**Hand-over note: conveyor toaster for breakfast rooms**

I visited a buyer who equips hotel buffets and small canteens. They need a countertop conveyor toaster that guests can use without help. They would take 3,000 a year.

**Bread.** One row of slices, up to 150 mm wide, 140 mm long and 30 mm thick. At the rush they need 120 slices an hour, taking 100 mm slices. Browning must be adjustable, with a passage of anything from 1¼ to 5 minutes.

**Place.** Most sites have a 600 mm deep counter against a wall, where toast must come back to the guest. Some have a serving island, where it must come out on the far side. Staff must be able to change this without tools. Width is 320 mm at most, and there is often a shelf 500 mm above the counter.

**Handling.** One person carries it, so they ask for 12 kg. Between meals, whatever the bread is loaded on must be out of the way but stay on the machine. In use, a hand will press down on its outer end with 20 N. Crumbs must come out at the front daily, without tools.

**Power.** It plugs into an earthed 230 V, 16 A socket, on a circuit shared with a 2 kW kettle. Keep it to 1,500 W.

**Surroundings.** Rooms reach 35 °C, with steam and grease. Staff switch off straight after the last slice, while everything is hot. It must pass EN 60335-2-48.

**Cost.** Factory cost of 290 euros or less.

**Maker.** A sheet-metal shop for catering equipment. There is no money for press tools made for single sheet parts, and only one man welds and polishes visible corners.

---

**What the bread and the counter ask for**

At 120 slices of 100 mm an hour, the belt must move 200 mm a minute. A 150 mm slice sets the width of the path, so I take a 176 mm belt between walls 188 mm apart.

The 600 mm counter decides the layout. A straight-through toaster with a tray behind it would reach from about 50 mm in front of the body to 710 mm behind its front face: 760 mm in all. So the toast must turn round. A second belt underneath could bring it back, but needs its own shafts and drive. A steel chute at 58° does it with no moving part.

For the island, the chute lifts off its pins and the same toast tray hooks over a second pair, facing the other way. No tools are needed.

**Two walls, with room outside them**

A single-skin box would put the guest's hand on the chamber wall and leave no place for chain and wiring. I use two inner walls that carry everything, with covers outside them. This leaves about 47 mm on each side and makes the body 288 mm wide.

From the top down, the body holds an air space, the toasting chamber, the crumb tray on its deck, and the electrical bay. Four legs hold it up so that toast can pass beneath.

**Heat within 1,500 W**

Two 650 W tubular elements give 1,300 W. Fan, motor and lamp add under 20 W, so I rate the toaster at 1,340 W, with a little margin. One element lies inside the belt loop; the other hangs 69 mm above the belt. A selector gives off, upper, both or lower.

**A belt that cannot slip, at any browning**

Smooth rollers would depend on belt tension, which changes with heat. Toothed wheels engage the cross wires instead. They have 12 teeth and the belt has a 12.7 mm pitch, so one turn moves it 152 mm.

The gearmotor is 88 mm long. Even at the 320 mm width limit, the space beside the wall would be under 65 mm, so the motor cannot sit on the end of the belt shaft. It lies in the electrical bay and drives through a size 25 chain, 12 teeth to 24.

A fixed-speed mains motor could not vary the browning. A 24 V DC motor on an adjustable regulator should turn the wheels at 0.3 to 1.8 rpm. The shafts are 21 pitches apart, or 1.75 turns, so a passage takes 5.8 to 1.0 minutes. The front bearings slide 3 mm each way to tension the belt; the motor slides 2 mm each way for the chain.

**A loading rack that folds and still takes a hand**

The bread slides down a wire rack onto the belt. If the rack's arms were simply fixed at their pivots, 20 N at a lever of 100 mm would put 1,000 N·mm into each 3.5 mm arm. That is about 240 MPa, above the 215 MPa yield of soft 304.

So the arms pivot freely, and the rack's toe rod drops into a hook on each wall. Arms, rack and walls form a triangle, and load presses the rod deeper into the hooks.

Between meals the rack swings back and lies on the top cover. Standing upright it would reach about 513 mm, into the shelf. Lying down, it stays at 435 mm.

**Keeping the electrics cool, also after switch-off**

A 92 mm fan draws air through the base and over the motor and speed board. The air passes through the inner walls, rises behind the side covers, crosses above the reflector and leaves through 25 slots in the back. Some escapes at the front, through the gap between panel and deck. A heat shield hangs below the deck with 17 mm of air between them.

Because staff switch off a hot machine, a thermostat that closes at 66 °C keeps fan and belt running until the deck area falls to 50 °C. If the fan fails, a hand-reset cut-out with its phial under the shield breaks both poles of the heating at 100 °C.

**Materials and processes for 3,000 a year**

- **Folded parts** are 1 mm sheet, laser cut and bent on a press brake: stainless 304, but aluminium 5754 for the three covers and the intake box. These four hold no threads, and 1 mm of aluminium is about as stiff as 0.7 mm of steel. They stay bare, so that their screws earth them. Steam and alkaline cleaners attack bare aluminium, most of all beside stainless, so this earthing must be measured again after a trial with both. The rack's toe rod will scuff the top cover. One gauge and, for nearly every fold, one 1.5 mm inside radius suit a shop without dedicated press tools. The mass target also argues against thicker sheet. The top cover's front corners are folded, which spares the polisher.
- **Rack** wires are 304, resistance welded at their crossings, which must therefore touch.
- **Shafts** are turned from 10 mm 303 bar, with flats for set screws.
- **Belt wheels** are sintered stainless. At 12,000 a year, this avoids cutting every tooth. **Bearings** are oil-filled sintered bronze.
- **Sprockets** are machined from free-cutting steel and zinc plated.
- **Legs and feet** are glass-filled nylon, 12,000 of each a year, which pays for moulds. The leg is moulded over its M8 stud. **Knobs and their rings** are moulded ABS.
- **Bought**: elements, belt, chain, gearmotor, fan, supply, switches, thermostats, cord and fasteners.

Most sheet joints use 4.2 mm tapping screws in 3.2 mm holes, so they need no nuts.

**Order of assembly**

1. Fit out the right wall with bearings, belt guide and motor. Add deck, heat shield, reflector and back.
2. Put in both shafts with their wheels, thread the belt and close the box with the left wall.
3. Pass the cut-out's phial through the left wall and clip it under the shield. This must come before the base, which then closes the bay from below.
4. Fit the left bearings, slide in the elements from the right, then fit sprockets, chain and control panel.
5. Add intake box, top cover, rack, side covers, legs and knobs. The crumb tray, chute and toast tray go in last.

**Check against the brief**

- **Output:** the belt can carry 164 slices of 100 mm an hour, end to end. Browning at 120 an hour is to be tested.
- **Passage, 1¼ to 5 minutes:** not shown. The speeds above give 1.0 to 5.8 minutes, but 5 minutes needs 0.7 rpm from a 5 rpm motor without speed feedback. Try it there with a loaded belt; if it stalls or runs unevenly, the speed board needs feedback.
- **Slice size:** width met by the 176 mm belt. Thickness met: the tightest place, between toast tray and intake box with the feet run in, leaves about 35 mm. The turn of a 140 mm slice is to be tested.
- **Return to the guest:** missed. The tray slopes only 12°, and tan 12° is 0.21, less than the friction I expect of dry toast. Slices rely on their speed from the chute and may stop partway. Longer legs must steepen the tray past that friction, once measured; 60 mm fits under the shelf and gives about 21°. Beyond that, it needs rollers.
- **600 mm counter:** met at about 570 mm, including the projecting rack and 100 mm behind for exhaust air.
- **Far-side delivery and tool-free change:** the change is provided; the delivery is missed, as the tray slopes no more on that side.
- **Width:** met, 288 mm.
- **Shelf at 500 mm:** met at 435 mm with the feet 23 mm out. Legs 60 mm longer make this 495 mm, and the feet may then come out no more than 5 mm further.
- **Mass, 12 kg:** not shown yet; the estimate is 11.4 kg. The double walls and the tray under the machine cost weight: all in stainless, it would be 13.5 kg. The three covers and the intake box would be 3.2 kg of that; in aluminium they are 1.1 kg, which saves 2.1 kg. Legs 60 mm longer would add about 0.2 kg and give 11.6 kg. The first machine must be weighed, as 0.4 kg is little to spare on an estimate.
- **Rack out of the way:** met; it stays attached.
- **20 N on the rack:** met by calculation for a single press. Square to the rack, 22 N reaches the long rod. Shared by both loops, it gives 11 N × 54 mm = 594 N·mm, or 95 MPa in this 4 mm rod. All on the inner wire of one loop, it could reach about 220 MPa in a 3.5 mm rod, just past the yield of soft 304; in 4 mm it is 220 × (3.5/4)³ = 147 MPa. A loop wire pressed alone at its end takes 16.5 N square to it × 34 mm = 561 N·mm. That would be 366 MPa in 2.5 mm wire, so loops and side wires are 3.5 mm thick: 366 × (2.5/3.5)³ = 133 MPa. These stresses peak at the welds, so repeated presses must be tried too, and the wires thickened if a weld cracks.
- **Crumbs:** met; the tray pulls out at the front.
- **Power:** met, 1,340 W. With the kettle that makes 3,340 W, or 14.5 A of the 16 A.
- **35 °C room, hot switch-off and EN 60335-2-48:** to be tested. If the deck's front lip lay against the panel, the panel's top edge could reach 120 to 148 °C, near the limit of the polyester overlay, and burn guests at the knobs. So the lip stands 4 mm behind the panel, with air between and the crumb tray above. How hot the edge still gets is not known. Measure it first, together with the ABS knobs, and widen the gap until both prove safe to touch. The gap also costs the side bays some cooling air and, with the crumb tray out, lets crumbs and cleaning water down to the controls. Test both, and shield the selector if anything reaches it.
- **Steam and grease:** open for the electrics, as the fan draws both over the bare speed board. It needs a protective coating, which isn't in the model yet, and then a trial in such air.
- **Jams:** the drive shaft's notch is estimated at 116 MPa, against about 130 MPa that it can bear for long. To be tested at the motor's stall torque, which its maker must state; if the shaft can't bear that, the speed board must limit the current. A stopped belt also leaves bread under live elements. Nothing in the model cuts the heat by itself then, so a sensor for belt movement must be added, with a relay that switches the elements off.
- **Cost, 290 euros:** not costed; quotes and shop times must be added up before release. Folded corners, tapping screws and bought drive parts serve it; a second metal to stock works against it.

**Hot panel edge, stopped belt, stranded toast**

All three hold up the release, the hot edge first: it must be measured and prove safe. A stopped belt must cut the heat, and the model has no sensor or relay for this yet. For the toast, the model that follows has neither longer legs nor rollers yet, as the choice waits for the friction of dry toast on the tray.

design.py (build123d, millimetres) builds the pieces and their assembly, and ends with product, the parts list, where each made piece names the folder of its shop programs. Its other words: bodies: what moves as one, the first standing still; joins: how the copies of a body hold; joints: a tree, each at 0 in the pose drawn; after: joints that move first; holds_by: the pair that keeps a setting, or hand, or load; lifted: off the floor for this move; stops: copies that meet at the end of a range; loops: pins that close a linkage; couples: gears, screws, belts and cables; cables: drawn only; order: each copy with the way it comes from, and how far; show: about six seconds of the product at work; comes_out: pulls right out; beside: lies by the product; in_place: wound, tied or threaded where it sits; carries: the load of its use; yearly: how many are made in a year; spec: the ratings, loads, sizes and flows of such a product; turn: leaves its place by turning. Part 1 of 2:

FILE: design.py
"""Single-row conveyor toaster, 230 V, 1340 W. The front of the cheeks is y = 0."""
from functools import cache
from math import acos, atan2, cos, degrees, dist, pi, radians, sin, tan

from build123d import *


# Sheet: one thickness and one inside radius for all that is folded
T, R = 1, 1.5
B = R + T  # from a square corner to the start of its bend
FLANGE, LIP = 20, 10
PILOT, CLEAR = 3.2, 5  # for ST4.2 tapping screws
CLINCH_D = 5.4  # for M4 clinch nuts

# Casing
HALF, MOUTH, DEPTH = 144, 94, 418  # half of the width, half of the mouth
WALL = MOUTH + T  # outer face of an inner wall
BASE_Z, DECK_Z, KNEE_Z, ROOF_Z, TOP_Z = 130, 223, 294, 386, 410
SLOPE, SEAM = 32, 116  # lean of the upper cheeks, and their length up to the top cover
SKIRT_Z, CREST_R = 387, 6
PANEL_Y, PANEL_TOP, BASE_Y, DECK_Y = 20, 217, 43, 25  # air parts the panel from the deck's hot front lip
STRIP_Y, STRIP_Z = 65, 372
BAY_END, TRAY_END, ROOF_END, BACK_Z = 293, 326, 345, 240
TRACK_X, STOP_Z, STOP_L, STOP_W = HALF - 3 * T, 255, 30, 16  # what backs a side cover
COVER_BACK, COVER_FOOT, TAB_Z, TAB_W, TAB_L = 16, 6, STOP_Z + STOP_L / 2 + 0.5, 12, 8  # its flanges, and the tabs that it hangs on
SHIELD_Z, SHIELD_Y, SHIELD_NOSE = 204, 80, (-64, 26)
BAFFLE_DIP, EXHAUST_SLOT, EXHAUST_PITCH, EXHAUST_Z = 40, (30, 6), (34, 10), 357
TRAY_HALF, TRAY_PLAY, TRAY_RIM = 90, 0.5, 8  # the rim passes under the hot, slack belt
KEEPER_AT = (60, DECK_Z + TRAY_RIM + 1)
GUARD_SLOT, GUARD_PITCH, GUARD_Z = (13.5, 3.6), (20, 8.5), 259.5
BOX_HALF, BOX_H, BOX_Y, BOX_END, BOX_SLOPE = 80, 27, 39, 281, 52
BOX_SLOT, BOX_PITCH, BOX_COLUMNS = (11.5, 5.6), (7.7, 13), 18

# Delivery: the chute and the toast tray hang on pins
CHUTE_FOOT, CHUTE_SLOPE, CHUTE_FLAT, CHUTE_R, CHUTE_ARC = (356, 132), 58, 80, 100, 24
PIN_D, PIN_L, CHUTE_SLOTS, CHUTE_PIN_DEPTH = 4, 10, (36, 70), 10
TOAST_HALF, TOAST_FLOOR, TOAST_R, TOAST_ARC, TOAST_RAMP, TOAST_RIM, TOAST_HOOK = 91, 295, 160, 38, 30.5, 20, 8
FRONT_HANGER, REAR_HANGER = (375, 137), (310, 137)
TOAST_AT = (350, 20, 0)  # on the counter, until it is hooked in

# Legs; the feet stand 23 screwed out
LEG_X, LEG_YS = 113, (52, 385)
LEG_H, LEG_TOP_R, LEG_END_R, LEG_WALL, COLLAR_AF, COLLAR_H = 88, 19, 12.3, 2.6, 39, 7
FOOT_H, FOOT_R, FOOT_AF, FLATS_H, NECK_Z, NECK_R = 68, 9.4, 16, 10, 54, 7
FOOT_TRAVEL, STUD_L, STUD_OUT, STUD_PITCH = 23, 90, 11, 1.25
PLATE, PLATE_T, PLATE_X, NUT_HOLE = (68, 41), 2, 117.5, 10.5  # the hole for a DIN 929 M8 nut's collar
LEG_Z = BASE_Z - LEG_H
BOSS_Z = FOOT_H + FOOT_TRAVEL - LEG_Z  # the foot's stop inside the leg

# Controls
KNOB_X, KNOB_Z, KNOB_R, KNOB_FACE_R, KNOB_H, KNOB_WALL, KNOB_OUT = 49, 175, 21, 19.3, 21, 2.2, 4.2
RING_R, RING_H, RING_FLOOR = 29, 5.5, 2
LAMP_AT = (-79, 203)
BUSH_D, SPINDLE_D, SPINDLE_FLAT = 10, 6, 1.5  # M10 x 0.75 panel bush, 6 mm D shaft
LUG_X, LUG_D = 10, 3  # keeps a control from turning in the panel
HUB_R, HUB_Z, HUB_SEAT, HUB_SLIT = 4.8, 6.3, 7.5, (2, 11.5)  # inside the knob
OVERLAY_T, TICK_R, TICK = 0.5, 35, (5, 1)
SPEED_TICKS, HEAT_TICKS = (90, 240, 300), (0, 90, 180, 270)

# Elements
TUBE_D, RUNS, RUN_PITCH, RUN_HALF = 8, 6, 36, 60
HEAT_Y, UPPER_Z = 168, 369
RUN_END = (RUNS - 1) * RUN_PITCH / 2
TERMINAL_X = 122
RAIL_L, RAIL_W, RAIL_LEG, RAIL_HOLES = 160, 20, 16, (110, 10)
RAMP_L, RAMP_DIP = 14, 25  # the belt guides' ends

# Conveyor: stock wire belt of 12.7 pitch
BELT_PITCH, BELT_WIRE, BELT_LINK, BELT_W, BELT_SPAN = 12.7, 1.8, 2.4, 176, 21
WHEEL_TEETH, WHEEL_D, WHEEL_T, WHEEL_HUB, WHEEL_L, WHEEL_SEAT, WHEEL_X = 12, 53, 5, 20, 15, 1.5, 84
SHAFT_Z, IDLER_Y = 270, 38
DRIVE_Y = IDLER_Y + BELT_SPAN * BELT_PITCH
SHAFT_D, BORE, JOURNAL_D, SHOULDER_X, IDLER_END, DRIVE_END = 10, 8, 7.92, 90.3, 101, 118
WHEEL_BORE = SHAFT_D + 0.1  # slides on bright bar as drawn
FLAT_L, SHAFT_FLAT, JOURNAL_FLAT = 10, 4.2, 3  # flats, from the axis
BEARING_T, BEARING_BOSS, BEARING_IN, BEARING_BOLTS, TAKE_UP = 3, 14, 4, 17, 3

# Drive: ANSI 25 chain of 56 links
CHAIN_PITCH, CHAIN_BUSH, CHAIN_SPAN, CHAIN_RUN = 6.35, 3.3, 120, 19
SMALL_TEETH, LARGE_TEETH, SPROCKET_T, SPROCKET_HUB, SPROCKET_L, SPROCKET_SEAT, SPROCKET_X = 12, 24, 2.8, 16, 13, 1.7, 104.5
FLANK, SET_Z = 30, 9  # half of the angle of a tooth gap; the set screw from a wheel's face
CHAIN_RISE = 53
MOTOR_Y, MOTOR_Z = DRIVE_Y - CHAIN_SPAN * cos(radians(CHAIN_RISE)), SHAFT_Z - CHAIN_SPAN * sin(radians(CHAIN_RISE))
MOTOR_PCD, MOTOR_L = 35, 88

# Feed rack, swung up onto the top cover
PIVOT, KINK, ROD = (49.5, 357), (47, 399), (59, 429)
LINK_D, LINK_X, LINK_BEND, LINK_STUB, EYE_R, EYE_ARC = 3.5, 88.5, 6, 100.5, 4, 285
ROD_D, ROD_L, WIRE_D, TIE_L = 4, 220, 3.5, 116
SIDE_WIRE_X, LOOP_X, LOOP_W, LOOP_BEND, HEAD, TIE_AT = 84, 34.5, 35, 6, 34, 17
TOE_D, TOE_L, TOE_AT, TAIL = 4, 184, 80, 4  # short enough to swing down past the strip
SIDE_L = TOE_AT + 2 * TAIL
SEAT, CRADLE_W, CRADLE_LEG, CRADLE_R, CRADLE_ARC = (39, 302), 6, 9, 2.25, 150  # where the toe rod lies at work
CRADLE_LEAN, LANDING = 15, 8  # its mouth leans forward from upright; the toe rod lands so far up its front leg
COLLAR_D, COLLAR_L, STOP_SCREW, SCREW_ANGLE = 8, 5, (2.5, 4), -20  # DIN 705 collar and its set screw (d, length): they only keep a link in its wall
OVER_SWING, OVER_TILT = 124.2, 177.4  # the rack, turned over, meets the guard

# Electrical bay and side bays
FAN_AT, FAN, FAN_H, FAN_HOLES, FAN_BORE = (-28, 125), 92, 25, 82.5, 86
BOARD_AT, BOARD, BOARD_HOLES, BOARD_T, STANDOFF = (54, 125), (48, 62), (39, 53), 1.6, 18
BOARD_PLUGS = {"J1": (6, 24), "J2": (-8, 24), "J3": (6, -24), "J4": (-8, -24)}  # first pin: supply, motor, fan, speed setting
PLUG_PITCH = {"J1": 3.96, "J2": 2, "J3": 2.5, "J4": 2.5}  # JST VH, PH, XH and three-way XH: each lead fits its own header only
REGULATOR_AT, REGULATOR, REGULATOR_PITCH, REGULATOR_TAB, REGULATOR_BACK = (-6, 3), (10, 4.4, 9), 2.54, 1.3, 3.15  # TO-220; its tab's back, from the pins
SINK, SINK_WEB, SINK_PINS, SINK_HOLE_Z = (35, 13, 25), 1.5, 25.4, 18.3
SINK_AT = (REGULATOR_AT[0], REGULATOR_AT[1] + REGULATOR_BACK + SINK_WEB / 2)
SUPPLY_AT, SUPPLY, SUPPLY_HOLES = (-48, 240), (51, 62.5, 28), 39
GROMMET_AT, GROMMET_D, WINDOW_AT, WINDOW_D = (180, 178), 18, (110, 178), 46
BLOCK_AT, EARTH_AT, GLAND_AT, FUSE_AT, FUSE_D = (250, 178), (305, 152), (-110, 165), (-110, 205), 12
LIMIT_AT, LIMIT_BODY, BULB_D, BULB_L, RUN_ON_Y, RUN_ON_HOLES = (-114, 315), (28, 44, 26), 6, 70, 200, 30
CLIP_BORE, CLIP_BAND, CLIP_REACH, FAN_GUARD_T = 10, 0.6, 11, 1.6
SELECTOR_TABS = {"live": (0, 12), "upper": (12, 12), "lower": (-12, 12), "neutral": (-12, 0), "return": (12, 0), "feed": (-12, -12), "drive": (12, -12)}
PLUG_AT = (-135, 520, 18.5)

UP = (Align.CENTER, Align.CENTER, Align.MIN)
DOWN = (Align.CENTER, Align.CENTER, Align.MAX)


def on_wall(side, y, z, x=WALL):
    """A place on the right (1) or left (-1) inner wall, its z pointing outward."""
    return Location(Plane((side * x, y, z), x_dir=(0, 1, 0), z_dir=(side, 0, 0)))


def on_panel(x, z, out=0):
    """A place on the back of the control panel, its z pointing at the user."""
    return Location((x, PANEL_Y + T - out, z), (90, 0, 0))


def on_back(x, z, y=DEPTH):
    return Location((x, y, z), (-90, 0, 0))


def underneath(x, y, z=BASE_Z):
    return Location((x, y, z), (180, 0, 0))


def both_walls(*points):
    return [on_wall(side, y, z) for side in (1, -1) for y, z in points]


def grid(at, pitch):
    return [(at[0] + i * pitch[0] / 2, at[1] + j * pitch[1] / 2) for i in (-1, 1) for j in (-1, 1)]


def on_slope(along, depth=0):
    """(y, z) so far up the sloping cheek, and so deep under its face."""
    s, c = sin(radians(SLOPE)), cos(radians(SLOPE))
    return along * s + depth * c, KNEE_Z + along * c - depth * s


def pitch_radius(pitch, teeth):
    return pitch / 2 / sin(pi / teeth)


BELT_R = pitch_radius(BELT_PITCH, WHEEL_TEETH)
CHUTE = Plane((0, *CHUTE_FOOT), x_dir=(1, 0, 0), z_dir=(0, -sin(radians(CHUTE_SLOPE)), cos(radians(CHUTE_SLOPE))))
MOTOR = on_wall(1, MOTOR_Y, MOTOR_Z, MOUTH) * Rot(Z=CHAIN_RISE)
CONTROLS = [on_panel(-KNOB_X, KNOB_Z), on_panel(KNOB_X, KNOB_Z)]
TICKS = [Pos(x, 0) * Rot(Z=a) * Pos(TICK_R, 0) for x, angles in ((-KNOB_X, SPEED_TICKS), (KNOB_X, HEAT_TICKS)) for a in angles]
GUIDE_Z = SHAFT_Z + BELT_R - BELT_LINK / 2
RAILS = [Location((MOUTH, HEAT_Y, GUIDE_Z), (0, 180, 0)), Location((-MOUTH, HEAT_Y, GUIDE_Z), (180, 0, 0)),  # under the belt's edges
         Location((-MOUTH, HEAT_Y, SHAFT_Z - TUBE_D / 2), (180, 0, 0)), Pos(-MOUTH, HEAT_Y + 26, UPPER_Z - TUBE_D / 2 - T)]  # under the elements
LEGS = [(side * LEG_X, y) for side in (1, -1) for y in LEG_YS]
LEG_ENDS = ((T, 1), (DEPTH - 2 * T, -1))  # y of the cheek and of the rear flange, and the way from there to the leg
LEG_PLATES = [Location(Plane((side * PLATE_X, y, BASE_Z + T + PLATE_T / 2), x_dir=(0, way, 0), z_dir=(0, 0, side * way))) for side in (1, -1) for y, way in LEG_ENDS]
FUSE, LIMIT, RUN_ON = on_back(*FUSE_AT, DEPTH - T), on_back(*LIMIT_AT, DEPTH - 2 * T), on_wall(-1, RUN_ON_Y, DECK_Z - 12)
CHUTE_PINS = [tuple(CHUTE.from_local_coords((0, y, -CHUTE_PIN_DEPTH)))[1:] for y in CHUTE_SLOTS]
PINS = both_walls(*CHUTE_PINS, FRONT_HANGER, REAR_HANGER)
AIR_SLOTS = both_walls((170, ROOF_Z + 10), (255, ROOF_Z + 10))
LEAD_CLIPS = [underneath(56, 95, SHIELD_Z), underneath(56, 160, SHIELD_Z), underneath(-20, 171, SHIELD_Z) * Rot(Z=90), on_wall(1, RUN_ON_Y - RUN_ON_HOLES / 2, DECK_Z - 12)]
BULB_CLIP = underneath(-24, 240, SHIELD_Z)

# Screws, right side first
BASE_SCREWS = both_walls((80, BASE_Z + 16), (270, BASE_Z + 16))
DECK_SCREWS = both_walls((90, DECK_Z - 12), (280, DECK_Z - 12))
ROOF_TABS = (105, 320)
ROOF_SCREWS = both_walls(*[(y, ROOF_Z + 11) for y in ROOF_TABS])
PANEL_SCREWS = both_walls((PANEL_Y + 12, 150), (PANEL_Y + 12, 188))
BACK_SCREWS = both_walls((DEPTH - 13, 260), (DEPTH - 13, 370))
ELEMENT_SCREWS = [on_wall(1, HEAT_Y + y, z - 14, WALL + 2) for z in (UPPER_Z, SHAFT_Z) for y in (-60, 60)]
RAIL_EYES = [Location((-T, k * RAIL_HOLES[0] / 2, RAIL_HOLES[1]), (0, -90, 0)) for k in (-1, 1)]
RAIL_SCREWS = [rail * eye for rail in RAILS for eye in RAIL_EYES]
RUN_ON_SCREWS = [RUN_ON * Pos(k * RUN_ON_HOLES / 2, 0, 1) for k in (-1, 1)]
CLIP_SCREWS = [clip * Pos(Z=2 * CLIP_BAND) for clip in (*LEAD_CLIPS, BULB_CLIP)]
SCREW_TIPS = [RUN_ON * Pos(k * RUN_ON_HOLES / 2, 0) for k in (-1, 1)] + LEAD_CLIPS[3:]  # these pass the flanges of deck and heat shield
COVER_SCREWS = [on_back(side * (HALF - 9.5), z) for side in (1, -1) for z in (190, 350)]
TOP_SCREWS = [place for side in (1, -1) for place in (on_back(side * 118, SKIRT_Z + 9), Pos(side * 110, ROOF_TABS[0], TOP_Z))]
BOX_SCREWS = [underneath(side * 66, y, BASE_Z - T) for y in (BOX_Y - 8, BOX_END - 1) for side in (1, -1)]
BEARING_SCREWS = [on_wall(side, y + k * BEARING_BOLTS, SHAFT_Z, WALL + BEARING_T) for side in (1, -1) for y in (IDLER_Y, DRIVE_Y) for k in (-1, 1)]
BEARING_NUTS = [place * Pos(Z=-BEARING_T - T) * Rot(X=180) for place in BEARING_SCREWS]
MOTOR_SCREWS = [MOTOR * Rot(Z=a) * Pos(MOTOR_PCD / 2, 0, T) * Rot(Z=-a) for a in (0, 90, 180, 270)]  # a key passes the chain
SUPPLY_SCREWS = [underneath(SUPPLY_AT[0], SUPPLY_AT[1] + k * SUPPLY_HOLES / 2) for k in (-1, 1)]
FAN_BOLTS, BOARD_POSTS = grid(FAN_AT, (FAN_HOLES, FAN_HOLES)), grid(BOARD_AT, BOARD_HOLES)


# Sheet-metal features. An edge runs from a to b with the metal on its right.
def flat(plane, *outline):
    with BuildSketch(plane) as face:
        Polygon(*outline, align=None)
    extrude(face.sketch, T, dir=plane.z_dir)


def rectangle(plane, x0, y0, x1, y1):
    """A square flat; gives its left, upper, right and lower edge."""
    corners = [(x0, y0), (x0, y1), (x1, y1), (x1, y0)]
    flat(plane, *corners)
    return list(zip(corners, corners[1:] + corners[:1]))


def bend(plane, a, b, angle=90, radius=R):
    """Bends the edge toward the plane's normal (away from it, if negative); gives the plane beyond the bend."""
    start, end = plane.from_local_coords(a), plane.from_local_coords(b)
    edge = Plane(start, x_dir=end - start, z_dir=plane.z_dir)
    centre = radius + T if angle > 0 else -radius
    section = Face(Wire.make_polygon([start, end, end + edge.z_dir * T, start + edge.z_dir * T]))
    revolve(section, Axis(start + edge.z_dir * centre, edge.x_dir * angle), abs(angle))
    return Plane(edge.location * Pos(Z=centre) * Rot(X=angle) * Pos(Z=-centre))


def flange(plane, a, b, length, angle=90, mitres=(0, 0), wider=0, radius=R):
    """A bend and the flat beyond it; length counts from the outer corner."""
    beyond, w, h = bend(plane, a, b, angle, radius), dist(a, b), length - setback(angle, radius)
    flat(beyond, (-wider, 0), (mitres[0] - wider, h), (w + wider - mitres[1], h), (w + wider, 0))
    return beyond


def setback(angle, radius=R):
    return (radius + T) * tan(radians(abs(angle) / 2))


def pierce(places, d, slot=0):
    """Round holes through the sheet just under each place, or slots so much longer along its x."""
    with BuildPart() as punch:
        with BuildSketch(Plane.XY.offset(T)):
            SlotCenterToCenter(slot, d) if slot else Circle(d / 2)
        extrude(amount=-5 * T)
    add([place * punch.part for place in places], mode=Mode.SUBTRACT)


def vents(size, places, plane):
    with BuildSketch(plane) as slots:
        with Locations(*places):
            SlotOverall(*size)
    extrude(slots.sketch, T, dir=plane.z_dir, mode=Mode.SUBTRACT)


@cache
def side_frame():
    """The inner wall with its cheek, foot and rear flange, and the holes that both sides have."""
    wall, foot, rear, top = Plane.YZ.offset(MOUTH), BASE_Z + B, DEPTH - T - B, TOP_Z - T - B
    knee, width = KNEE_Z - setback(SLOPE), HALF - MOUTH - 2 * B
    rise = (top - on_slope(0, 2)[1]) / cos(radians(SLOPE))
    with BuildPart() as frame:
        flat(wall, (B, foot), on_slope(B / sin(radians(SLOPE))), on_slope(SEAM - 0.2), on_slope(SEAM - 0.2, 2), on_slope(rise, 2), (rear, top), (rear, foot))
        cheek, high = bend(wall, (B, foot), (B, knee)), knee - foot
        flat(cheek, (0, 0), (-B, 0), (-B, width), (high, width), (high, 0))
        slope, long = bend(cheek, (high, width), (high, 0), SLOPE), SEAM - 0.2 - setback(SLOPE)
        rectangle(slope, 0, 0, width + R - 0.1, long)
        mitre = (LIP - B) * tan(radians(SLOPE / 2))
        flange(cheek, (-B, width), (high - 0.2, width), LIP, mitres=(0, mitre))  # the lips are the side cover's track
        flange(slope, (0, 0.2), (0, long), LIP, mitres=(mitre, 0))
        reach = TRACK_X - MOUTH - 2 * B
        for y in ROOF_TABS:  # fingers carry the top cover and back the side cover
            finger = bend(wall, (y - 20, top), (y + 20, top))
            _, tip, *_ = rectangle(finger, 0, 0, 40, reach)
            flange(finger, *tip, 7)
        back, high = bend(wall, (rear, top), (rear, foot)), top - foot
        rectangle(back, 0, 0, high + B, reach + 2)
        sole = bend(wall, (rear, foot), (LIP + 2, foot))
        rectangle(sole, 0, 0, rear - B, reach)
        flange(sole, (1, reach), (rear - B - 12, reach), 12)
        pierce([Pos(LEG_X, y, BASE_Z) for y in LEG_YS], 9)
        for screws in (BASE_SCREWS, DECK_SCREWS, ROOF_SCREWS, PANEL_SCREWS, BACK_SCREWS):
            pierce(screws[:2], CLEAR)
        pierce(PINS[:4], PIN_D)
        pierce([on_back(HALF - T - COVER_BACK - R, TAB_Z + TAB_W / 2) * Rot(Z=90)], 5, slot=TAB_W - 3)  # takes the side cover's tab
        pierce(COVER_SCREWS[:2] + TOP_SCREWS[:2], PILOT)
        pierce(BEARING_NUTS[:4], CLINCH_D)
        pierce([on_wall(1, IDLER_Y, SHAFT_Z)], BEARING_BOSS + 0.4, slot=2 * TAKE_UP)
        pierce([on_wall(1, DRIVE_Y, SHAFT_Z)], BEARING_BOSS + 0.4)
        low = (PIVOT[0] - 14 * sin(radians(SLOPE)), PIVOT[1] - 14 * cos(radians(SLOPE)))
        pierce([on_wall(1, *PIVOT), on_wall(1, *low)], LINK_D + 0.5)  # the rack's pivot, and a spare hole
        pierce([on_wall(1, *GROMMET_AT)], GROMMET_D)
        pierce([on_wall(1, *WINDOW_AT)], WINDOW_D, slot=WINDOW_D)  # a driver reaches the trimmer here, and cooling air the side bay
        pierce(AIR_SLOTS[:2], 10, slot=70)  # the air goes on over the reflector and out at the back
    return frame.part


def make_right_frame():
    with BuildPart() as frame:
        add(side_frame())
        pierce([on_wall(1, HEAT_Y, z) for z in (UPPER_Z, SHAFT_Z)], TUBE_D + 2, slot=2 * RUN_END)  # the elements slide in here
        pierce(ELEMENT_SCREWS + CLIP_SCREWS[3:4], PILOT)
        pierce(RAIL_SCREWS[:2], CLEAR)
        pierce([MOTOR], 15, slot=4)  # the motor slides to set the chain
        pierce(MOTOR_SCREWS, 4.5, slot=4)
    return frame.part


def make_left_frame():
    with BuildPart() as frame:
        add(mirror(side_frame(), Plane.YZ, mode=Mode.PRIVATE))
        pierce(RUN_ON_SCREWS, PILOT)
        pierce(RAIL_SCREWS[2:], CLEAR)
        pierce([on_wall(-1, *BLOCK_AT)], CLINCH_D)
        pierce([on_wall(-1, *EARTH_AT)], 4)
        pierce([on_back(*GLAND_AT)], 16.4)
        pierce([FUSE], FUSE_D + 0.4)
        pierce([LIMIT * Pos(Z=T)], BUSH_D + 0.3)
        pierce([LIMIT * Pos(LUG_X, 0, T)], LUG_D + 0.4)
    return frame.part

def make_right_cover():
    side, foot, rear, top = Plane.YZ.offset(HALF - 2 * T), BASE_Z + R, DEPTH - B, TOP_Z - 4
    with BuildPart() as cover:
        flat(side, (4, foot), (4, KNEE_Z - 1), on_slope((top - on_slope(0, 4)[1]) / cos(radians(SLOPE)), 4), (rear, top), (rear, foot))
        back = flange(side, (rear, SKIRT_Z - 1), (rear, foot), COVER_BACK, -90)
        flange(side, (rear, foot), (4, foot), COVER_FOOT, -90)  # clears the turning collars of the legs
        flange(side, (4, TAB_Z), (4, TAB_Z + TAB_W), TAB_L, -90)  # with the screws out, this tab rests on the cover stop
        down = SKIRT_Z - 1 - TAB_Z
        flange(back, (down - TAB_W, COVER_BACK - B), (down, COVER_BACK - B), TAB_L, -90)  # and this one in the frame
        pierce(COVER_SCREWS[:2], CLEAR)
    return cover.part


def make_left_cover():
    return mirror(make_right_cover(), Plane.YZ)

def make_top_cover():  # its front corners are folded, not welded and ground round
    top, x, angle = Plane.XY.offset(TOP_Z - T), HALF - B, 90 - SLOPE
    crest = (TOP_Z - KNEE_Z) / cos(radians(SLOPE))
    front, rear = on_slope(crest)[0] + setback(angle, CREST_R), DEPTH - B
    with BuildPart() as cover:
        rectangle(top, -x, front, x, rear)
        brow = flange(top, (x, front), (-x, front), crest - SEAM, -angle, wider=R - 0.1, radius=CREST_R)
        edge = crest - SEAM - setback(angle, CREST_R)
        flange(brow, (x - MOUTH + 1, edge), (x + MOUTH - 1, edge), 7, -90)
        flange(top, (-x, rear), (x, rear), TOP_Z - SKIRT_Z, -90)
        skirt = [(rear, TOP_Z - B), on_slope(crest - B / cos(radians(SLOPE))), on_slope(SEAM), on_slope(SEAM, LIP), (rear, SKIRT_Z)]
        for side in (1, -1):
            bend(top, *[(side * x, y) for y in (front, rear)[::-side]], -90)
            flat(Plane.YZ.offset(side * (HALF - T / 2) - T / 2), *skirt)
        pierce(TOP_SCREWS, CLEAR)
    return cover.part


def make_base():
    floor = Plane.XY.offset(BASE_Z)
    with BuildPart() as base:
        left, rear, right, _ = rectangle(floor, B - MOUTH, BASE_Y, MOUTH - B, BAY_END - B)
        flange(floor, *left, FLANGE + 3)
        flange(floor, *right, FLANGE + 3)
        flange(floor, *rear, DECK_Z - BASE_Z - T - 0.5)  # shuts the electrical bay
        pierce(BASE_SCREWS + BOX_SCREWS[2:], PILOT)
        pierce([MOTOR], 48, slot=4)  # a notch, so that the gearbox can slide
        pierce([underneath(*FAN_AT)], FAN_BORE)
        pierce([underneath(*p) for p in FAN_BOLTS], CLINCH_D)
        pierce([underneath(*p) for p in BOARD_POSTS], 4.2)
        pierce(SUPPLY_SCREWS, 3.4)
    return base.part


def make_deck():
    top, x, rear = Plane.XY.offset(DECK_Z - T), MOUTH - B, TRAY_END - R
    with BuildPart() as deck:
        *_, front = rectangle(top, -x, DECK_Y + B, x, rear)
        rectangle(top, 0.3 - MOUTH, DECK_Y + B + 1, MOUTH - 0.3, BASE_Y - 1.5)  # shuts the corners over the controls
        flange(top, *front, LIP, -90)
        flange(top, (-x, BASE_Y), (-x, rear), FLANGE, -90)
        flange(top, (x, rear), (x, BASE_Y), FLANGE, -90)
        flange(top, (3 - x, rear), (x - 3, rear), TRAY_RIM + T)  # the crumb tray's stop
        pierce(DECK_SCREWS + SCREW_TIPS, CLEAR)
    return deck.part


def make_shield():
    """Roof of the electrical bay, with 17 of still air between it and the hot deck; its nose leaves room for the lamp."""
    floor, x = Plane.XY.offset(SHIELD_Z), MOUTH - T - B
    with BuildPart() as shield:
        left, _, right, _ = rectangle(floor, -x, SHIELD_Y, x, BAY_END - 3)
        rectangle(floor, *SHIELD_NOSE, x - 2, SHIELD_Y)
        flange(floor, *left, 15)
        flange(floor, *right, 15)
        pierce(DECK_SCREWS + CLIP_SCREWS[:3] + CLIP_SCREWS[4:], PILOT)
        pierce(SCREW_TIPS, CLEAR)
    return shield.part


def make_panel():
    face = Plane((0, PANEL_Y, 0), x_dir=(-1, 0, 0), z_dir=(0, 1, 0))
    x, foot, top = MOUTH - B, BASE_Z + B, DECK_Z - 12
    with BuildPart() as panel:
        *_, lower = rectangle(face, -x, foot, x, PANEL_TOP)
        flange(face, *lower, BASE_Y - PANEL_Y - 0.5)
        flange(face, (-x, foot), (-x, top), FLANGE)
        flange(face, (x, top), (x, foot), FLANGE)
        pierce(CONTROLS + [on_panel(*LAMP_AT)], BUSH_D + 0.3)
        pierce([place * Pos(LUG_X, 0) for place in CONTROLS], LUG_D + 0.4)
        pierce(PANEL_SCREWS + BOX_SCREWS[:2], PILOT)
    return panel.part


def make_overlay():
    with BuildPart() as overlay:
        with BuildSketch():
            with Locations((0, (BASE_Z + B + PANEL_TOP) / 2 - KNOB_Z)):
                RectangleRounded(2 * (MOUTH - B), PANEL_TOP - BASE_Z - B, 1.5)
            with Locations((-KNOB_X, 0), (KNOB_X, 0), (LAMP_AT[0], LAMP_AT[1] - KNOB_Z)):
                Circle(BUSH_D / 2 + 0.3, mode=Mode.SUBTRACT)
        extrude(amount=OVERLAY_T)
        with BuildSketch(Plane.XY.offset(OVERLAY_T)):
            with Locations(*TICKS):
                Rectangle(*TICK)
        extrude(amount=-0.2, mode=Mode.SUBTRACT)
    return overlay.part


def make_reflector():
    """Roof of the toasting chamber; its front is the strip over the mouth, and its rear dips to the back panel, which keeps the cooling air out."""
    roof, x = Plane.XY.offset(ROOF_Z - T), MOUTH - B
    first, last = ROOF_TABS[0] - 20, ROOF_TABS[1] + 20
    with BuildPart() as reflector:
        _, rear, _, front = rectangle(roof, -x, STRIP_Y + B, x, ROOF_END)
        flange(roof, *front, ROOF_Z - STRIP_Z, -90)
        flange(roof, *rear, (DEPTH - ROOF_END - 3.7) / cos(radians(BAFFLE_DIP)), -BAFFLE_DIP, wider=1)
        flange(roof, (-x, first), (-x, last), FLANGE)
        flange(roof, (x, last), (x, first), FLANGE)
        pierce(ROOF_SCREWS, PILOT)
        pierce(AIR_SLOTS, 10, slot=70)
    return reflector.part


def make_back():
    face = Plane.XZ.offset(T - DEPTH)
    with BuildPart() as back:
        left, _, right, _ = rectangle(face, B - MOUTH, BACK_Z, MOUTH - B, TOP_Z - 4)
        flange(face, *left, FLANGE)
        flange(face, *right, FLANGE)
        pierce(BACK_SCREWS, PILOT)
        vents(EXHAUST_SLOT, [Pos(0, EXHAUST_Z) * place for place in GridLocations(*EXHAUST_PITCH, 5, 5)], face)  # the cooling air leaves here
    return back.part


def make_chute():
    """Turns the toast toward the front; it lifts off its pins for washing, and for delivery at the back."""
    x, first, last = MOUTH - B - 0.5, CHUTE_SLOTS[0] - 8, CHUTE_FLAT - 2
    with BuildPart() as chute:
        _, upper, *_ = rectangle(CHUTE, -x, 0, x, CHUTE_FLAT)
        rectangle(bend(CHUTE, *upper, CHUTE_ARC, CHUTE_R), 0, 0, 2 * x, 6)
        flange(CHUTE, (-x, first), (-x, last), FLANGE - 2, -90)
        flange(CHUTE, (x, last), (x, first), FLANGE - 2, -90)
        pierce([on_wall(side, *pin) * Rot(Z=side * (CHUTE_SLOPE - 90)) * Pos(5.25, 0) for side in (1, -1) for pin in CHUTE_PINS], PIN_D + 0.5, slot=10)
    return chute.part


def make_toast_tray():
    """Hooked over the front hangers, with its nose on the counter, it slopes 12 degrees from under the chute to 25 ahead of the cheeks.
    With the chute lifted out, it is turned round and hooked over the rear hangers."""
    x, ear = TOAST_HALF - B, MOUTH - 1 - TOAST_HALF + B
    with BuildPart() as tray:
        _, rear, _, front = rectangle(Plane.XY, -x, 0, x, TOAST_FLOOR)
        for edge in (front, ((-x, 0), (-x, TOAST_FLOOR - 5)), ((x, TOAST_FLOOR - 5), (x, 0))):
            flange(Plane.XY, *edge, TOAST_RIM)
        ramp = bend(Plane.XY, *rear, TOAST_ARC, TOAST_R)
        hook = [(-ear, TOAST_RAMP), (2 * x + ear, TOAST_RAMP)]
        flat(ramp, (0, 0), (-ear, TOAST_RAMP - 10), *hook, (2 * x + ear, TOAST_RAMP - 10), (2 * x, 0))
        flange(ramp, *hook, TOAST_HOOK, -90)
    return tray.part


def make_intake_box():
    floor, x = Plane.XY.offset(BASE_Z - BOX_H), BOX_HALF - B
    run, face = (BOX_H - T) / tan(radians(BOX_SLOPE)), (BOX_H - T) / sin(radians(BOX_SLOPE))
    front, rear = BOX_Y + run + setback(BOX_SLOPE), BOX_END - 9 - run - setback(BOX_SLOPE)
    tip = face - setback(BOX_SLOPE) - R * tan(radians(BOX_SLOPE / 2))
    slots = [Location((x + (i - (BOX_COLUMNS - 1) / 2) * BOX_PITCH[0], tip / 2 + (j - 0.5) * BOX_PITCH[1]), 90) for j in (0, 1) for i in range(BOX_COLUMNS)]
    with BuildPart() as box:
        left, back, right, fore = rectangle(floor, -x, front, x, rear)
        for edge, pattern in ((fore, slots[:BOX_COLUMNS] + slots[BOX_COLUMNS + 1:]), (back, slots)):
            grille = bend(floor, *edge, BOX_SLOPE)
            _, upper, *_ = rectangle(grille, 0, 0, 2 * x, tip)
            flange(grille, *upper, 16, -BOX_SLOPE)
            vents(BOX_SLOT, pattern, grille)
        spread = (BOX_H - B) / tan(radians(BOX_SLOPE))
        flange(floor, *left, BOX_H, mitres=(-spread, -spread), wider=2)
        flange(floor, *right, BOX_H, mitres=(-spread, -spread), wider=2)
        pierce(BOX_SCREWS, CLEAR)
    return box.part


def make_crumb_tray():
    floor, x, high = Plane.XY.offset(DECK_Z), TRAY_HALF - B, KNEE_Z - DECK_Z - 2 * B
    slots = [(x + (i - (6 - j % 2) / 2) * GUARD_PITCH[0], GUARD_Z - DECK_Z - B + (j - 2) * GUARD_PITCH[1]) for j in range(5) for i in range(7 - j % 2)]
    with BuildPart() as tray:
        *rims, _ = rectangle(floor, B + TRAY_PLAY - MOUTH, PANEL_Y, MOUTH - TRAY_PLAY - B, TRAY_END - B)
        for edge in rims:
            flange(floor, *edge, TRAY_RIM)
        *_, front = rectangle(floor, -x, B, x, PANEL_Y)
        guard = bend(floor, *front)
        left, upper, right, _ = rectangle(guard, 0, 0, 2 * x, high)
        for edge in (left, upper, right):
            flange(guard, *edge, LIP - 3)
        vents(GUARD_SLOT, slots, guard)
    return tray.part


def make_rail():
    """An angle: carries the bends of an element."""
    with BuildPart() as rail:
        left, *_ = rectangle(Plane.XY, B, -RAIL_L / 2, RAIL_W, RAIL_L / 2)
        flange(Plane.XY, *left, RAIL_LEG)
        pierce(RAIL_EYES, PILOT)
    return rail.part


def make_belt_guide():
    """A rail under the belt's edge, with its ends turned down so that the strands ride up onto it."""
    with BuildPart() as guide:
        add(make_rail())
        flange(Plane.XY, (B + R, RAIL_L / 2), (RAIL_W, RAIL_L / 2), RAMP_L, RAMP_DIP)
        flange(Plane.XY, (RAIL_W, -RAIL_L / 2), (B + R, -RAIL_L / 2), RAMP_L, RAMP_DIP)
    return guide.part


def make_cradle():
    """A flared hook on the wall, open upward; the rack's toe rod drops into it, and load on the rack presses it into the root."""
    with BuildPart() as cradle:
        _, upper, *_ = rectangle(Plane.XY, -CRADLE_W / 2, -CRADLE_LEG, CRADLE_W / 2, 0)
        rectangle(bend(Plane.XY, *upper, CRADLE_ARC, CRADLE_R), 0, 0, CRADLE_W, CRADLE_LEG)
    return cradle.part


def make_cover_stop():
    """An angle behind the cheek; with the cheek's lip it holds the side cover's front edge. On the wall, as a keeper, it holds the crumb tray's rim down."""
    with BuildPart() as stop:
        left, *_ = rectangle(Plane.XY, B, -STOP_L / 2, STOP_W, STOP_L / 2)
        flange(Plane.XY, *left, LIP)
    return stop.part


def make_leg_plate():
    """Doubles the foot flange and ties it to the cheek or the rear flange; one hole is for a front leg, one for a rear leg."""
    with BuildPart() as plate:
        with BuildSketch():
            Rectangle(*PLATE, align=(Align.MIN, Align.CENTER))
            with Locations(*[(abs(y - end), PLATE_X - LEG_X) for y, (end, _) in zip(LEG_YS, LEG_ENDS)]):
                Circle(NUT_HOLE / 2, mode=Mode.SUBTRACT)
        extrude(amount=PLATE_T / 2, both=True)
    return plate.part


def wire(path, d):
    with BuildPart() as bent:
        with BuildSketch(Plane(path @ 0, z_dir=path % 0)):
            Circle(d / 2)
        sweep(path=path)
    return bent.part


def make_rod(d, length):
    with BuildPart() as rod:
        Cylinder(d / 2, length, rotation=(0, 90, 0))
        chamfer(rod.edges().filter_by(GeomType.CIRCLE), 0.4)
    return rod.part


def loop_path():
    with BuildLine() as path:
        FilletPolyline((-LOOP_W / 2, TOE_AT + TAIL), (-LOOP_W / 2, -HEAD), (LOOP_W / 2, -HEAD), (LOOP_W / 2, TOE_AT + TAIL), radius=LOOP_BEND)
    return path.wire()


def link_path(side, arc=EYE_ARC):
    """From the stub in the wall, up past the kink, and round the long rod; the origin is on the pivot. With less arc, the eye is still an open hook."""
    kink, rod = (Vector(0, y - PIVOT[0], z - PIVOT[1]) for y, z in (KINK, ROD))
    lean = degrees(acos(EYE_R / (rod - kink).length))
    eye = rod + ((kink - rod).normalized() * EYE_R).rotate(Axis.X, -lean)
    with BuildLine() as path:
        FilletPolyline((side * (LINK_STUB - LINK_X), 0, 0), (0, 0, 0), kink, eye, radius=LINK_BEND)
        hook = ThreePointArc(*[rod + (eye - rod).rotate(Axis.X, -a) for a in (0, arc / 2, arc)])
        if arc < EYE_ARC:
            Line(hook @ 1, hook @ 1 + hook % 1 * EYE_R * radians(EYE_ARC - arc))
    return path.wire()


def make_link(side, arc=EYE_ARC):
    return wire(link_path(side, arc), LINK_D)


def make_loop():
    return wire(loop_path(), WIRE_D)


def leg_bore():
    """The room for the foot, up to the stud's boss."""
    with BuildPart() as bore:
        Cone(FOOT_R + 0.3, FOOT_R - 0.2, BOSS_Z, align=UP)
    return bore.part


def leg_outside():
    with BuildPart() as leg:
        Cone(LEG_END_R, LEG_TOP_R, LEG_H - COLLAR_H, align=UP)
        with BuildSketch(Plane.XY.offset(LEG_H)):
            RegularPolygon(COLLAR_AF / 2, 6, major_radius=False, rotation=90)
        extrude(amount=-COLLAR_H, taper=1)
    return leg.part


def make_leg():
    floor = 20
    inner = LEG_END_R - LEG_WALL + (LEG_TOP_R - LEG_END_R) * floor / (LEG_H - COLLAR_H)
    with BuildPart() as room:  # cored from above, between four ribs
        with BuildSketch(Plane.XZ):
            Polygon((FOOT_R - 2, floor), (inner, floor), (LEG_TOP_R - LEG_WALL + 0.5, LEG_H), (NECK_R - 0.4, LEG_H), (NECK_R + 0.2, BOSS_Z), (FOOT_R - 2, BOSS_Z - 1), align=None)
        revolve(axis=Axis.Z)
        with BuildSketch(Plane.XY.offset(LEG_H)):
            RegularPolygon(COLLAR_AF / 2 - LEG_WALL + 0.3, 6, major_radius=False, rotation=90)
        extrude(amount=LEG_WALL - COLLAR_H, taper=2)
        for plane in (Plane.XZ, Plane.YZ):
            with BuildSketch(plane):
                Polygon((-1.4, 0), (1.4, 0), (0.6, LEG_H), (-0.6, LEG_H), align=None)
            extrude(amount=COLLAR_AF, both=True, mode=Mode.SUBTRACT)
    with BuildPart() as leg:
        add(leg_outside())
        add(room.part, mode=Mode.SUBTRACT)
        add(leg_bore(), mode=Mode.SUBTRACT)
        Cylinder(4, LEG_H, align=UP, mode=Mode.SUBTRACT)  # moulded over an M8 stud
    return leg.part


def make_foot(tapped=True):
    with BuildPart() as foot:
        with BuildSketch(Plane.XZ):
            Polygon((6.4, FLATS_H), (FOOT_R, FLATS_H), (FOOT_R - 0.4, NECK_Z), (NECK_R, NECK_Z), (NECK_R - 0.2, FOOT_H), (0, FOOT_H), (0, FLATS_H), align=None)
        revolve(axis=Axis.Z)
        with BuildSketch(Plane.XY.offset(FLATS_H)):
            RegularPolygon(FOOT_AF / 2, 6, major_radius=False, rotation=90)
        extrude(amount=-FLATS_H, taper=1)
        Cone(5.9, 5.3, NECK_Z - 3, align=UP, mode=Mode.SUBTRACT)
        Cone(3.9, 2.9, FOOT_H, align=UP, mode=Mode.SUBTRACT)
        if tapped:
            Cylinder(4, FOOT_H, align=UP, mode=Mode.SUBTRACT)  # M8
    return foot.part


def d_shaft(d, flat_at, z0, z1):
    """A round shaft along z with a flat toward -y."""
    with BuildPart() as shaft:
        with BuildSketch(Plane.XY.offset(z0)):
            Circle(d / 2)
            with Locations((0, -flat_at - d / 2)):
                Rectangle(d, d, mode=Mode.SUBTRACT)
        extrude(amount=z1 - z0)
    return shaft.part


def knob_outside():
    with BuildPart() as knob:
        Cone(KNOB_R, KNOB_FACE_R, KNOB_H, align=UP)
        fillet(knob.edges().sort_by(Axis.Z)[-1], 1.5)
        with BuildSketch():  # pointer
            Polygon((-3.2, KNOB_R - 4), (3.2, KNOB_R - 4), (0.9, KNOB_R + 0.3), (-0.9, KNOB_R + 0.3), align=None)
        extrude(amount=KNOB_H, taper=0.8)
    return knob.part


def make_knob():
    under = KNOB_H - KNOB_WALL
    with BuildPart() as knob:
        add(knob_outside())
        Cone(KNOB_R - KNOB_WALL, KNOB_FACE_R - KNOB_WALL + 0.2, under, align=UP, mode=Mode.SUBTRACT)
        with BuildSketch(Plane.XY.offset(under)):
            Circle(HUB_R)
        extrude(amount=HUB_Z - under, taper=1)
        fillet(knob.edges().filter_by_position(Axis.Z, under - 0.01, under + 0.01), 0.6)
        seat = d_shaft(SPINDLE_D - 0.09, SPINDLE_FLAT - 0.04, HUB_Z + 1, HUB_Z + HUB_SEAT)  # at the springy end of the hub
        add(seat, mode=Mode.SUBTRACT)
        extrude(seat.faces().sort_by(Axis.Z)[0], 1, taper=-10, mode=Mode.SUBTRACT)
        with Locations((0, 0.5, HUB_Z + HUB_SEAT)):
            Cone(1.8, 1.7, under - HUB_Z - HUB_SEAT, align=UP, mode=Mode.SUBTRACT)
        with BuildSketch(Plane.XY.offset(HUB_Z)):  # a steel ring closes this slit on the spindle
            Rectangle(3 * HUB_R, HUB_SLIT[0])
        extrude(amount=HUB_SLIT[1], taper=1, mode=Mode.SUBTRACT)
    return knob.part


def make_ring():
    inner = KNOB_R + 0.8
    with BuildPart() as ring:
        with BuildSketch(Plane.XZ):
            Polygon((BUSH_D / 2 + 0.2, 0), (inner + 1.7, 0), (inner + 1.9, 2.8), (RING_R - 2, 1), (RING_R - 1.9, 0), (RING_R, 0), (RING_R - 0.1, 2.2),
                    (inner + 1.2, RING_H), (inner + 0.2, RING_H), (inner, RING_FLOOR), (BUSH_D / 2 + 0.3, RING_FLOOR), align=None)
        revolve(axis=Axis.Z)
    return ring.part


def make_shaft(end):
    """Along z, with a flat toward +x under each set screw."""
    with BuildPart() as shaft:
        Cylinder(SHAFT_D / 2, 2 * SHOULDER_X)
        with Locations((0, 0, -IDLER_END)):
            Cylinder(JOURNAL_D / 2, IDLER_END + end, align=UP)
        rims = shaft.edges().filter_by(GeomType.CIRCLE)
        chamfer([e for e in rims if e.radius > BORE / 2 or abs(e.center().Z) > SHOULDER_X + 1], 0.4)
        for depth, z in shaft_flats(end):
            with Locations((depth, 0, z)):
                Box(SHAFT_D, SHAFT_D, FLAT_L, align=(Align.MIN, Align.CENTER, Align.CENTER), mode=Mode.SUBTRACT)
    return shaft.part


def shaft_flats(end):
    return [(SHAFT_FLAT, k * (WHEEL_X - SET_Z)) for k in (-1, 1)] + [(JOURNAL_FLAT, SPROCKET_X + SET_Z)] * (end == DRIVE_END)

def tooth_gap(root, seat):
    """A round seat whose bottom lies root from the axis, with straight flanks, opening toward +x."""
    s, c = sin(radians(FLANK)), cos(radians(FLANK))
    near = (root + seat - seat * s, seat * c)
    far = (near[0] + 4 * c, near[1] + 4 * s)
    return [(far[0], -far[1]), (near[0], -near[1]), (root, 0), near, far]


def toothed_wheel(teeth, d, root, seat, thick, hub, length, bore, tapped=True):
    gap = tooth_gap(root, seat)
    with BuildSketch() as notch:
        with BuildLine():
            ThreePointArc(*gap[1:4])
            Polyline(gap[3], gap[4], gap[0], gap[1])
        make_face()
    with BuildPart() as wheel:
        with BuildSketch():
            Circle(d / 2)
            with PolarLocations(0, teeth):
                add(notch.sketch, mode=Mode.SUBTRACT)
        extrude(amount=thick)
        Cylinder(hub / 2, length, align=UP)
        Cylinder(bore / 2, length, align=UP, mode=Mode.SUBTRACT)
        if tapped:
            with Locations(Location((0, 0, SET_Z), (0, 90, 0))):
                Cylinder(2, hub, align=UP, mode=Mode.SUBTRACT)  # M4 set screw
    return wheel.part

def make_belt_wheel(tapped=True):
    return toothed_wheel(WHEEL_TEETH, WHEEL_D, BELT_R - BELT_WIRE / 2, WHEEL_SEAT, WHEEL_T, WHEEL_HUB, WHEEL_L, WHEEL_BORE, tapped)


def sprocket_sizes(teeth):
    """Outside diameter and root radius, to ANSI B29.1."""
    return round(CHAIN_PITCH * (0.6 + 1 / tan(pi / teeth)), 1), pitch_radius(CHAIN_PITCH, teeth) - CHAIN_BUSH / 2


def make_sprocket(teeth):
    return toothed_wheel(teeth, *sprocket_sizes(teeth), SPROCKET_SEAT, SPROCKET_T, SPROCKET_HUB, SPROCKET_L, BORE)


def make_bearing():
    with BuildPart() as bearing:
        with BuildSketch():
            SlotOverall(2 * BEARING_BOLTS + 18, 20)
            with GridLocations(2 * BEARING_BOLTS, 0, 2, 1):
                SlotCenterToCenter(2 * TAKE_UP, 4.5, mode=Mode.SUBTRACT)
        extrude(amount=BEARING_T)
        Cylinder(BEARING_BOSS / 2, BEARING_IN, align=DOWN)
        Cylinder(BORE / 2, 4 * BEARING_IN, mode=Mode.SUBTRACT)
    return bearing.part


def make_board():
    with BuildPart() as board:
        with BuildSketch():
            RectangleRounded(*BOARD, 2)
            with GridLocations(*BOARD_HOLES, 2, 2):
                Circle(1.6, mode=Mode.SUBTRACT)
            with Locations(SINK_AT), GridLocations(SINK_PINS, 0, 2, 1):
                Circle(1.25, mode=Mode.SUBTRACT)
        extrude(amount=BOARD_T)
    return board.part


# Bought parts: their outsides and fixings only
def endless(pitch, teeth, span, run, pin, width, strands, strand):
    """A chain or wire belt round two wheels on the x axis: cross pins, and strands (width, height) of links"""
    r0, r1 = (pitch_radius(pitch, n) for n in teeth)
    with BuildPart() as belt:
        for z in strands:
            with BuildSketch(Plane.XY.offset(z)):
                for h, mode in ((strand[1] / 2, Mode.ADD), (-strand[1] / 2, Mode.SUBTRACT)):
                    with BuildLine():
                        a = ThreePointArc((0, r0 + h), (-r0 - h, 0), (0, -r0 - h))
                        b = ThreePointArc((span, -r1 - h), (span + r1 + h, 0), (span, r1 + h))
                        Line(a @ 1, b @ 0), Line(b @ 1, a @ 0)
                    make_face(mode=mode)
            extrude(amount=strand[0] / 2, both=True)
        pins = [(span * k / run, side * (r0 + (r1 - r0) * k / run)) for side in (1, -1) for k in range(1, run)]
        for x, r, n, way in ((0, r0, teeth[0], -1), (span, r1, teeth[1], 1)):
            pins += [(x + way * r * sin(2 * pi * k / n), r * cos(2 * pi * k / n)) for k in range(n // 2 + 1)]
        with Locations(*pins):
            Cylinder(pin / 2, width)
    return belt.part


def make_belt():
    return endless(BELT_PITCH, (WHEEL_TEETH, WHEEL_TEETH), DRIVE_Y - IDLER_Y, BELT_SPAN, BELT_WIRE, BELT_W - 2, [k * (BELT_W - 2) / 6 for k in (-3, -1, 1, 3)], (2, BELT_LINK))


def make_chain():
    return endless(CHAIN_PITCH, (SMALL_TEETH, LARGE_TEETH), CHAIN_SPAN, CHAIN_RUN, CHAIN_BUSH, 4.7, (-2.35, 2.35), (1.5, 5.8))


def make_element():
    points = [(x, i * RUN_PITCH - RUN_END) for i in range(RUNS) for x in (RUN_HALF, -RUN_HALF)[::1 - 2 * (i % 2)]]
    points[0], points[-1] = (TERMINAL_X - 14, -RUN_END), (TERMINAL_X - 14, RUN_END)
    with BuildLine() as path:
        for i in range(0, 2 * RUNS, 2):
            run = Line(points[i], points[i + 1])
            if i + 2 < 2 * RUNS:
                TangentArc(points[i + 1], points[i + 2], tangent=run % 1)
    with BuildPart() as element:
        add(wire(path.wire(), TUBE_D))
        with BuildSketch(Plane.YZ.offset(WALL)):  # flange and terminals
            with Locations((0, -6)):
                RectangleRounded(2 * RUN_END + 22, 30, 3)
            with Locations((-60, -14), (60, -14)):
                Circle(CLEAR / 2, mode=Mode.SUBTRACT)
        extrude(amount=2)
        with BuildSketch(Plane.YZ.offset(TERMINAL_X)):
            with GridLocations(2 * RUN_END, 0, 2, 1):
                Circle(2)
        extrude(amount=-14)
    return element.part


def tabs(z, *places):
    """6.3 x 0.8 push-on terminals, from z down."""
    with Locations(*[(x, y, z) for x, y in places]):
        Box(6.3, 0.8, 8, align=DOWN)


def make_motor():
    with BuildPart() as motor:
        Cylinder(21, 44, align=DOWN)
        Cylinder(18, MOTOR_L, align=DOWN)
        Cylinder(7, 2, align=UP)
        Cylinder(BORE / 2 + 0.03, 20, mode=Mode.SUBTRACT)
        with PolarLocations(MOTOR_PCD / 2, 4):
            Cylinder(2, 9, align=DOWN, mode=Mode.SUBTRACT)
        tabs(-MOTOR_L, (0, -10), (0, 10))
    return motor.part


def make_motor_shaft():
    with BuildPart() as shaft:
        add(d_shaft(BORE - 0.02, JOURNAL_FLAT, 4, DRIVE_END - MOUTH).rotate(Axis.Z, 90))
        with Locations((0, 0, 4)):
            Cylinder(BORE / 2 - 0.01, 14, align=DOWN)
    return shaft.part


def make_fan():
    with BuildPart() as fan:
        with BuildSketch():
            RectangleRounded(FAN, FAN, 5)
            Circle(FAN_BORE / 2 + 1, mode=Mode.SUBTRACT)
            with GridLocations(FAN_HOLES, FAN_HOLES, 2, 2):
                Circle(2.25, mode=Mode.SUBTRACT)
        extrude(amount=FAN_H)
        with BuildSketch(Plane.XY.offset(FAN_H)):
            Circle(17)
            Rectangle(FAN - 2, 4)
            Rectangle(4, FAN - 2)
            Circle(2.03, mode=Mode.SUBTRACT)
        extrude(amount=-4)
    return fan.part


def make_impeller():
    with BuildPart() as impeller:
        with Locations((0, 0, 2)):
            Cylinder(17, FAN_H - 6.3, align=UP)
            Cylinder(2, FAN_H - 2, align=UP)
        with PolarLocations(28, 7):
            with Locations(Location((0, 0, 11), (40, 0, 0))):
                Box(28, 20, 1.2)
    return impeller.part


def make_fan_guard():
    with BuildPart() as guard:
        with BuildSketch():
            for r in range(44, 4, -8):
                Circle(r + FAN_GUARD_T / 2)
                Circle(r - FAN_GUARD_T / 2, mode=Mode.SUBTRACT)
            for angle in (45, -45):
                Rectangle(dist((0, 0), (FAN_HOLES, FAN_HOLES)), 2 * FAN_GUARD_T, rotation=angle)
            with GridLocations(FAN_HOLES, FAN_HOLES, 2, 2):
                Circle(4.5)
                Circle(2.25, mode=Mode.SUBTRACT)
        extrude(amount=FAN_GUARD_T)
    return guard.part


def make_control(body, terminals):
    """A rotary control for one-hole fixing, behind z = 0."""
    with BuildPart() as control:
        Box(*body, align=DOWN)
        fillet(control.edges().filter_by(Axis.Z), 8)
        Cylinder(BUSH_D / 2, 9.5, align=UP)
        Cylinder(SPINDLE_D / 2 + 0.03, 19, mode=Mode.SUBTRACT)
        with Locations((LUG_X, 0)):
            Cylinder(LUG_D / 2, T - 0.1, align=UP)
        tabs(-body[2], *terminals)
    return control.part


def make_spindle():
    with BuildPart() as spindle:
        Cylinder(SPINDLE_D / 2, 19)
        add(d_shaft(SPINDLE_D, SPINDLE_FLAT, 9.5, KNOB_OUT + HUB_Z + HUB_SEAT))
    return spindle.part


def make_lamp():
    with BuildPart() as lamp:
        Cylinder(5.5, 4, align=UP)  # lens
        fillet(lamp.edges().sort_by(Axis.Z)[-1], 1.5)
        Cone(7, 6.3, 2, align=UP)  # bezel
        Cylinder(BUSH_D / 2, 24, align=DOWN)
        tabs(-24, (0, -2.5), (0, 2.5))
    return lamp.part


def make_supply():
    with BuildPart() as supply:
        Box(*SUPPLY, align=UP)
        with Locations((0, -SUPPLY[1] / 2 - 7, 0)):
            Box(42, 14, 16, align=UP)  # terminal strip
        with GridLocations(0, SUPPLY_HOLES, 1, 2):
            Cylinder(1.5, 6, align=UP, mode=Mode.SUBTRACT)
    return supply.part


def make_regulator():
    with BuildPart() as regulator:
        with GridLocations(REGULATOR_PITCH, 0, 3, 1):
            Box(1.3, 0.6, 5, align=UP)
        with Locations((0, REGULATOR_BACK, 5)):
            Box(*REGULATOR, align=(Align.CENTER, Align.MAX, Align.MIN))
            Box(REGULATOR[0], REGULATOR_TAB, 16, align=(Align.CENTER, Align.MAX, Align.MIN))
        with Locations((0, 0, SINK_HOLE_Z)):
            Cylinder(1.8, 10, rotation=(90, 0, 0), mode=Mode.SUBTRACT)
    return regulator.part


def make_sink():
    with BuildPart() as sink:
        with BuildSketch():
            Rectangle(SINK[0], SINK_WEB)
            with Locations((-SINK_PINS / 2, 0), (SINK_PINS / 2, 0)), GridLocations(4.2, 0, 3, 1):
                Rectangle(1.2, SINK[1])
        extrude(amount=SINK[2])
        with Locations((0, 0, SINK_HOLE_Z)):
            Cylinder(1.6, 10, rotation=(90, 0, 0), mode=Mode.SUBTRACT)
    return sink.part


def make_limit():
    """One-hole fixing; the reset button stands out of the bush, outside the casing."""
    with BuildPart() as limit:
        Box(*LIMIT_BODY, align=DOWN)
        Cylinder(BUSH_D / 2, 9.5, align=UP)
        Cylinder(2.5, 13, align=UP)
        with Locations((LUG_X, 0)):
            Cylinder(LUG_D / 2, T - 0.1, align=UP)
        tabs(-LIMIT_BODY[2], *grid((0, 0), (14, 28)))
    return limit.part


def make_run_on():
    with BuildPart() as thermostat:
        with BuildSketch():
            SlotOverall(RUN_ON_HOLES + 10, 18)
            with GridLocations(RUN_ON_HOLES, 0, 2, 1):
                Circle(CLEAR / 2, mode=Mode.SUBTRACT)
        extrude(amount=1)
        Cylinder(8, 14, align=UP)
        with Locations((0, 0, 11)):
            Box(6.3, 32, 0.8)
    return thermostat.part


def clip_eye(bore=CLIP_BORE):
    """The middle of a P-clip's eye, from its screw; z runs through the eye."""
    return Location((-CLIP_REACH, 0, bore / 2 + CLIP_BAND), (90, 0, 0))


def make_clip(bore):
    with BuildPart() as clip:
        with Locations((5, 0)):
            Box(CLIP_REACH + 5, 10, 2 * CLIP_BAND, align=(Align.MAX, Align.CENTER, Align.MIN))
        Cylinder(CLEAR / 2, 10, mode=Mode.SUBTRACT)
        with Locations(clip_eye(bore)):
            Cylinder(bore / 2 + CLIP_BAND - 0.1, 10)
            Cylinder(bore / 2, 10, mode=Mode.SUBTRACT)
    return clip.part


def make_collar():
    with BuildPart() as collar:
        Cylinder(COLLAR_D / 2, COLLAR_L)
        Cylinder(LINK_D / 2 + 0.02, COLLAR_L, mode=Mode.SUBTRACT)
        Cylinder(STOP_SCREW[0] / 2, COLLAR_D, rotation=(0, 90, 0), align=UP, mode=Mode.SUBTRACT)
    return collar.part


def make_block():
    with BuildPart() as block:
        Box(22, 34, 15, align=UP)
        Cylinder(2.25, 15, align=UP, mode=Mode.SUBTRACT)
    return block.part
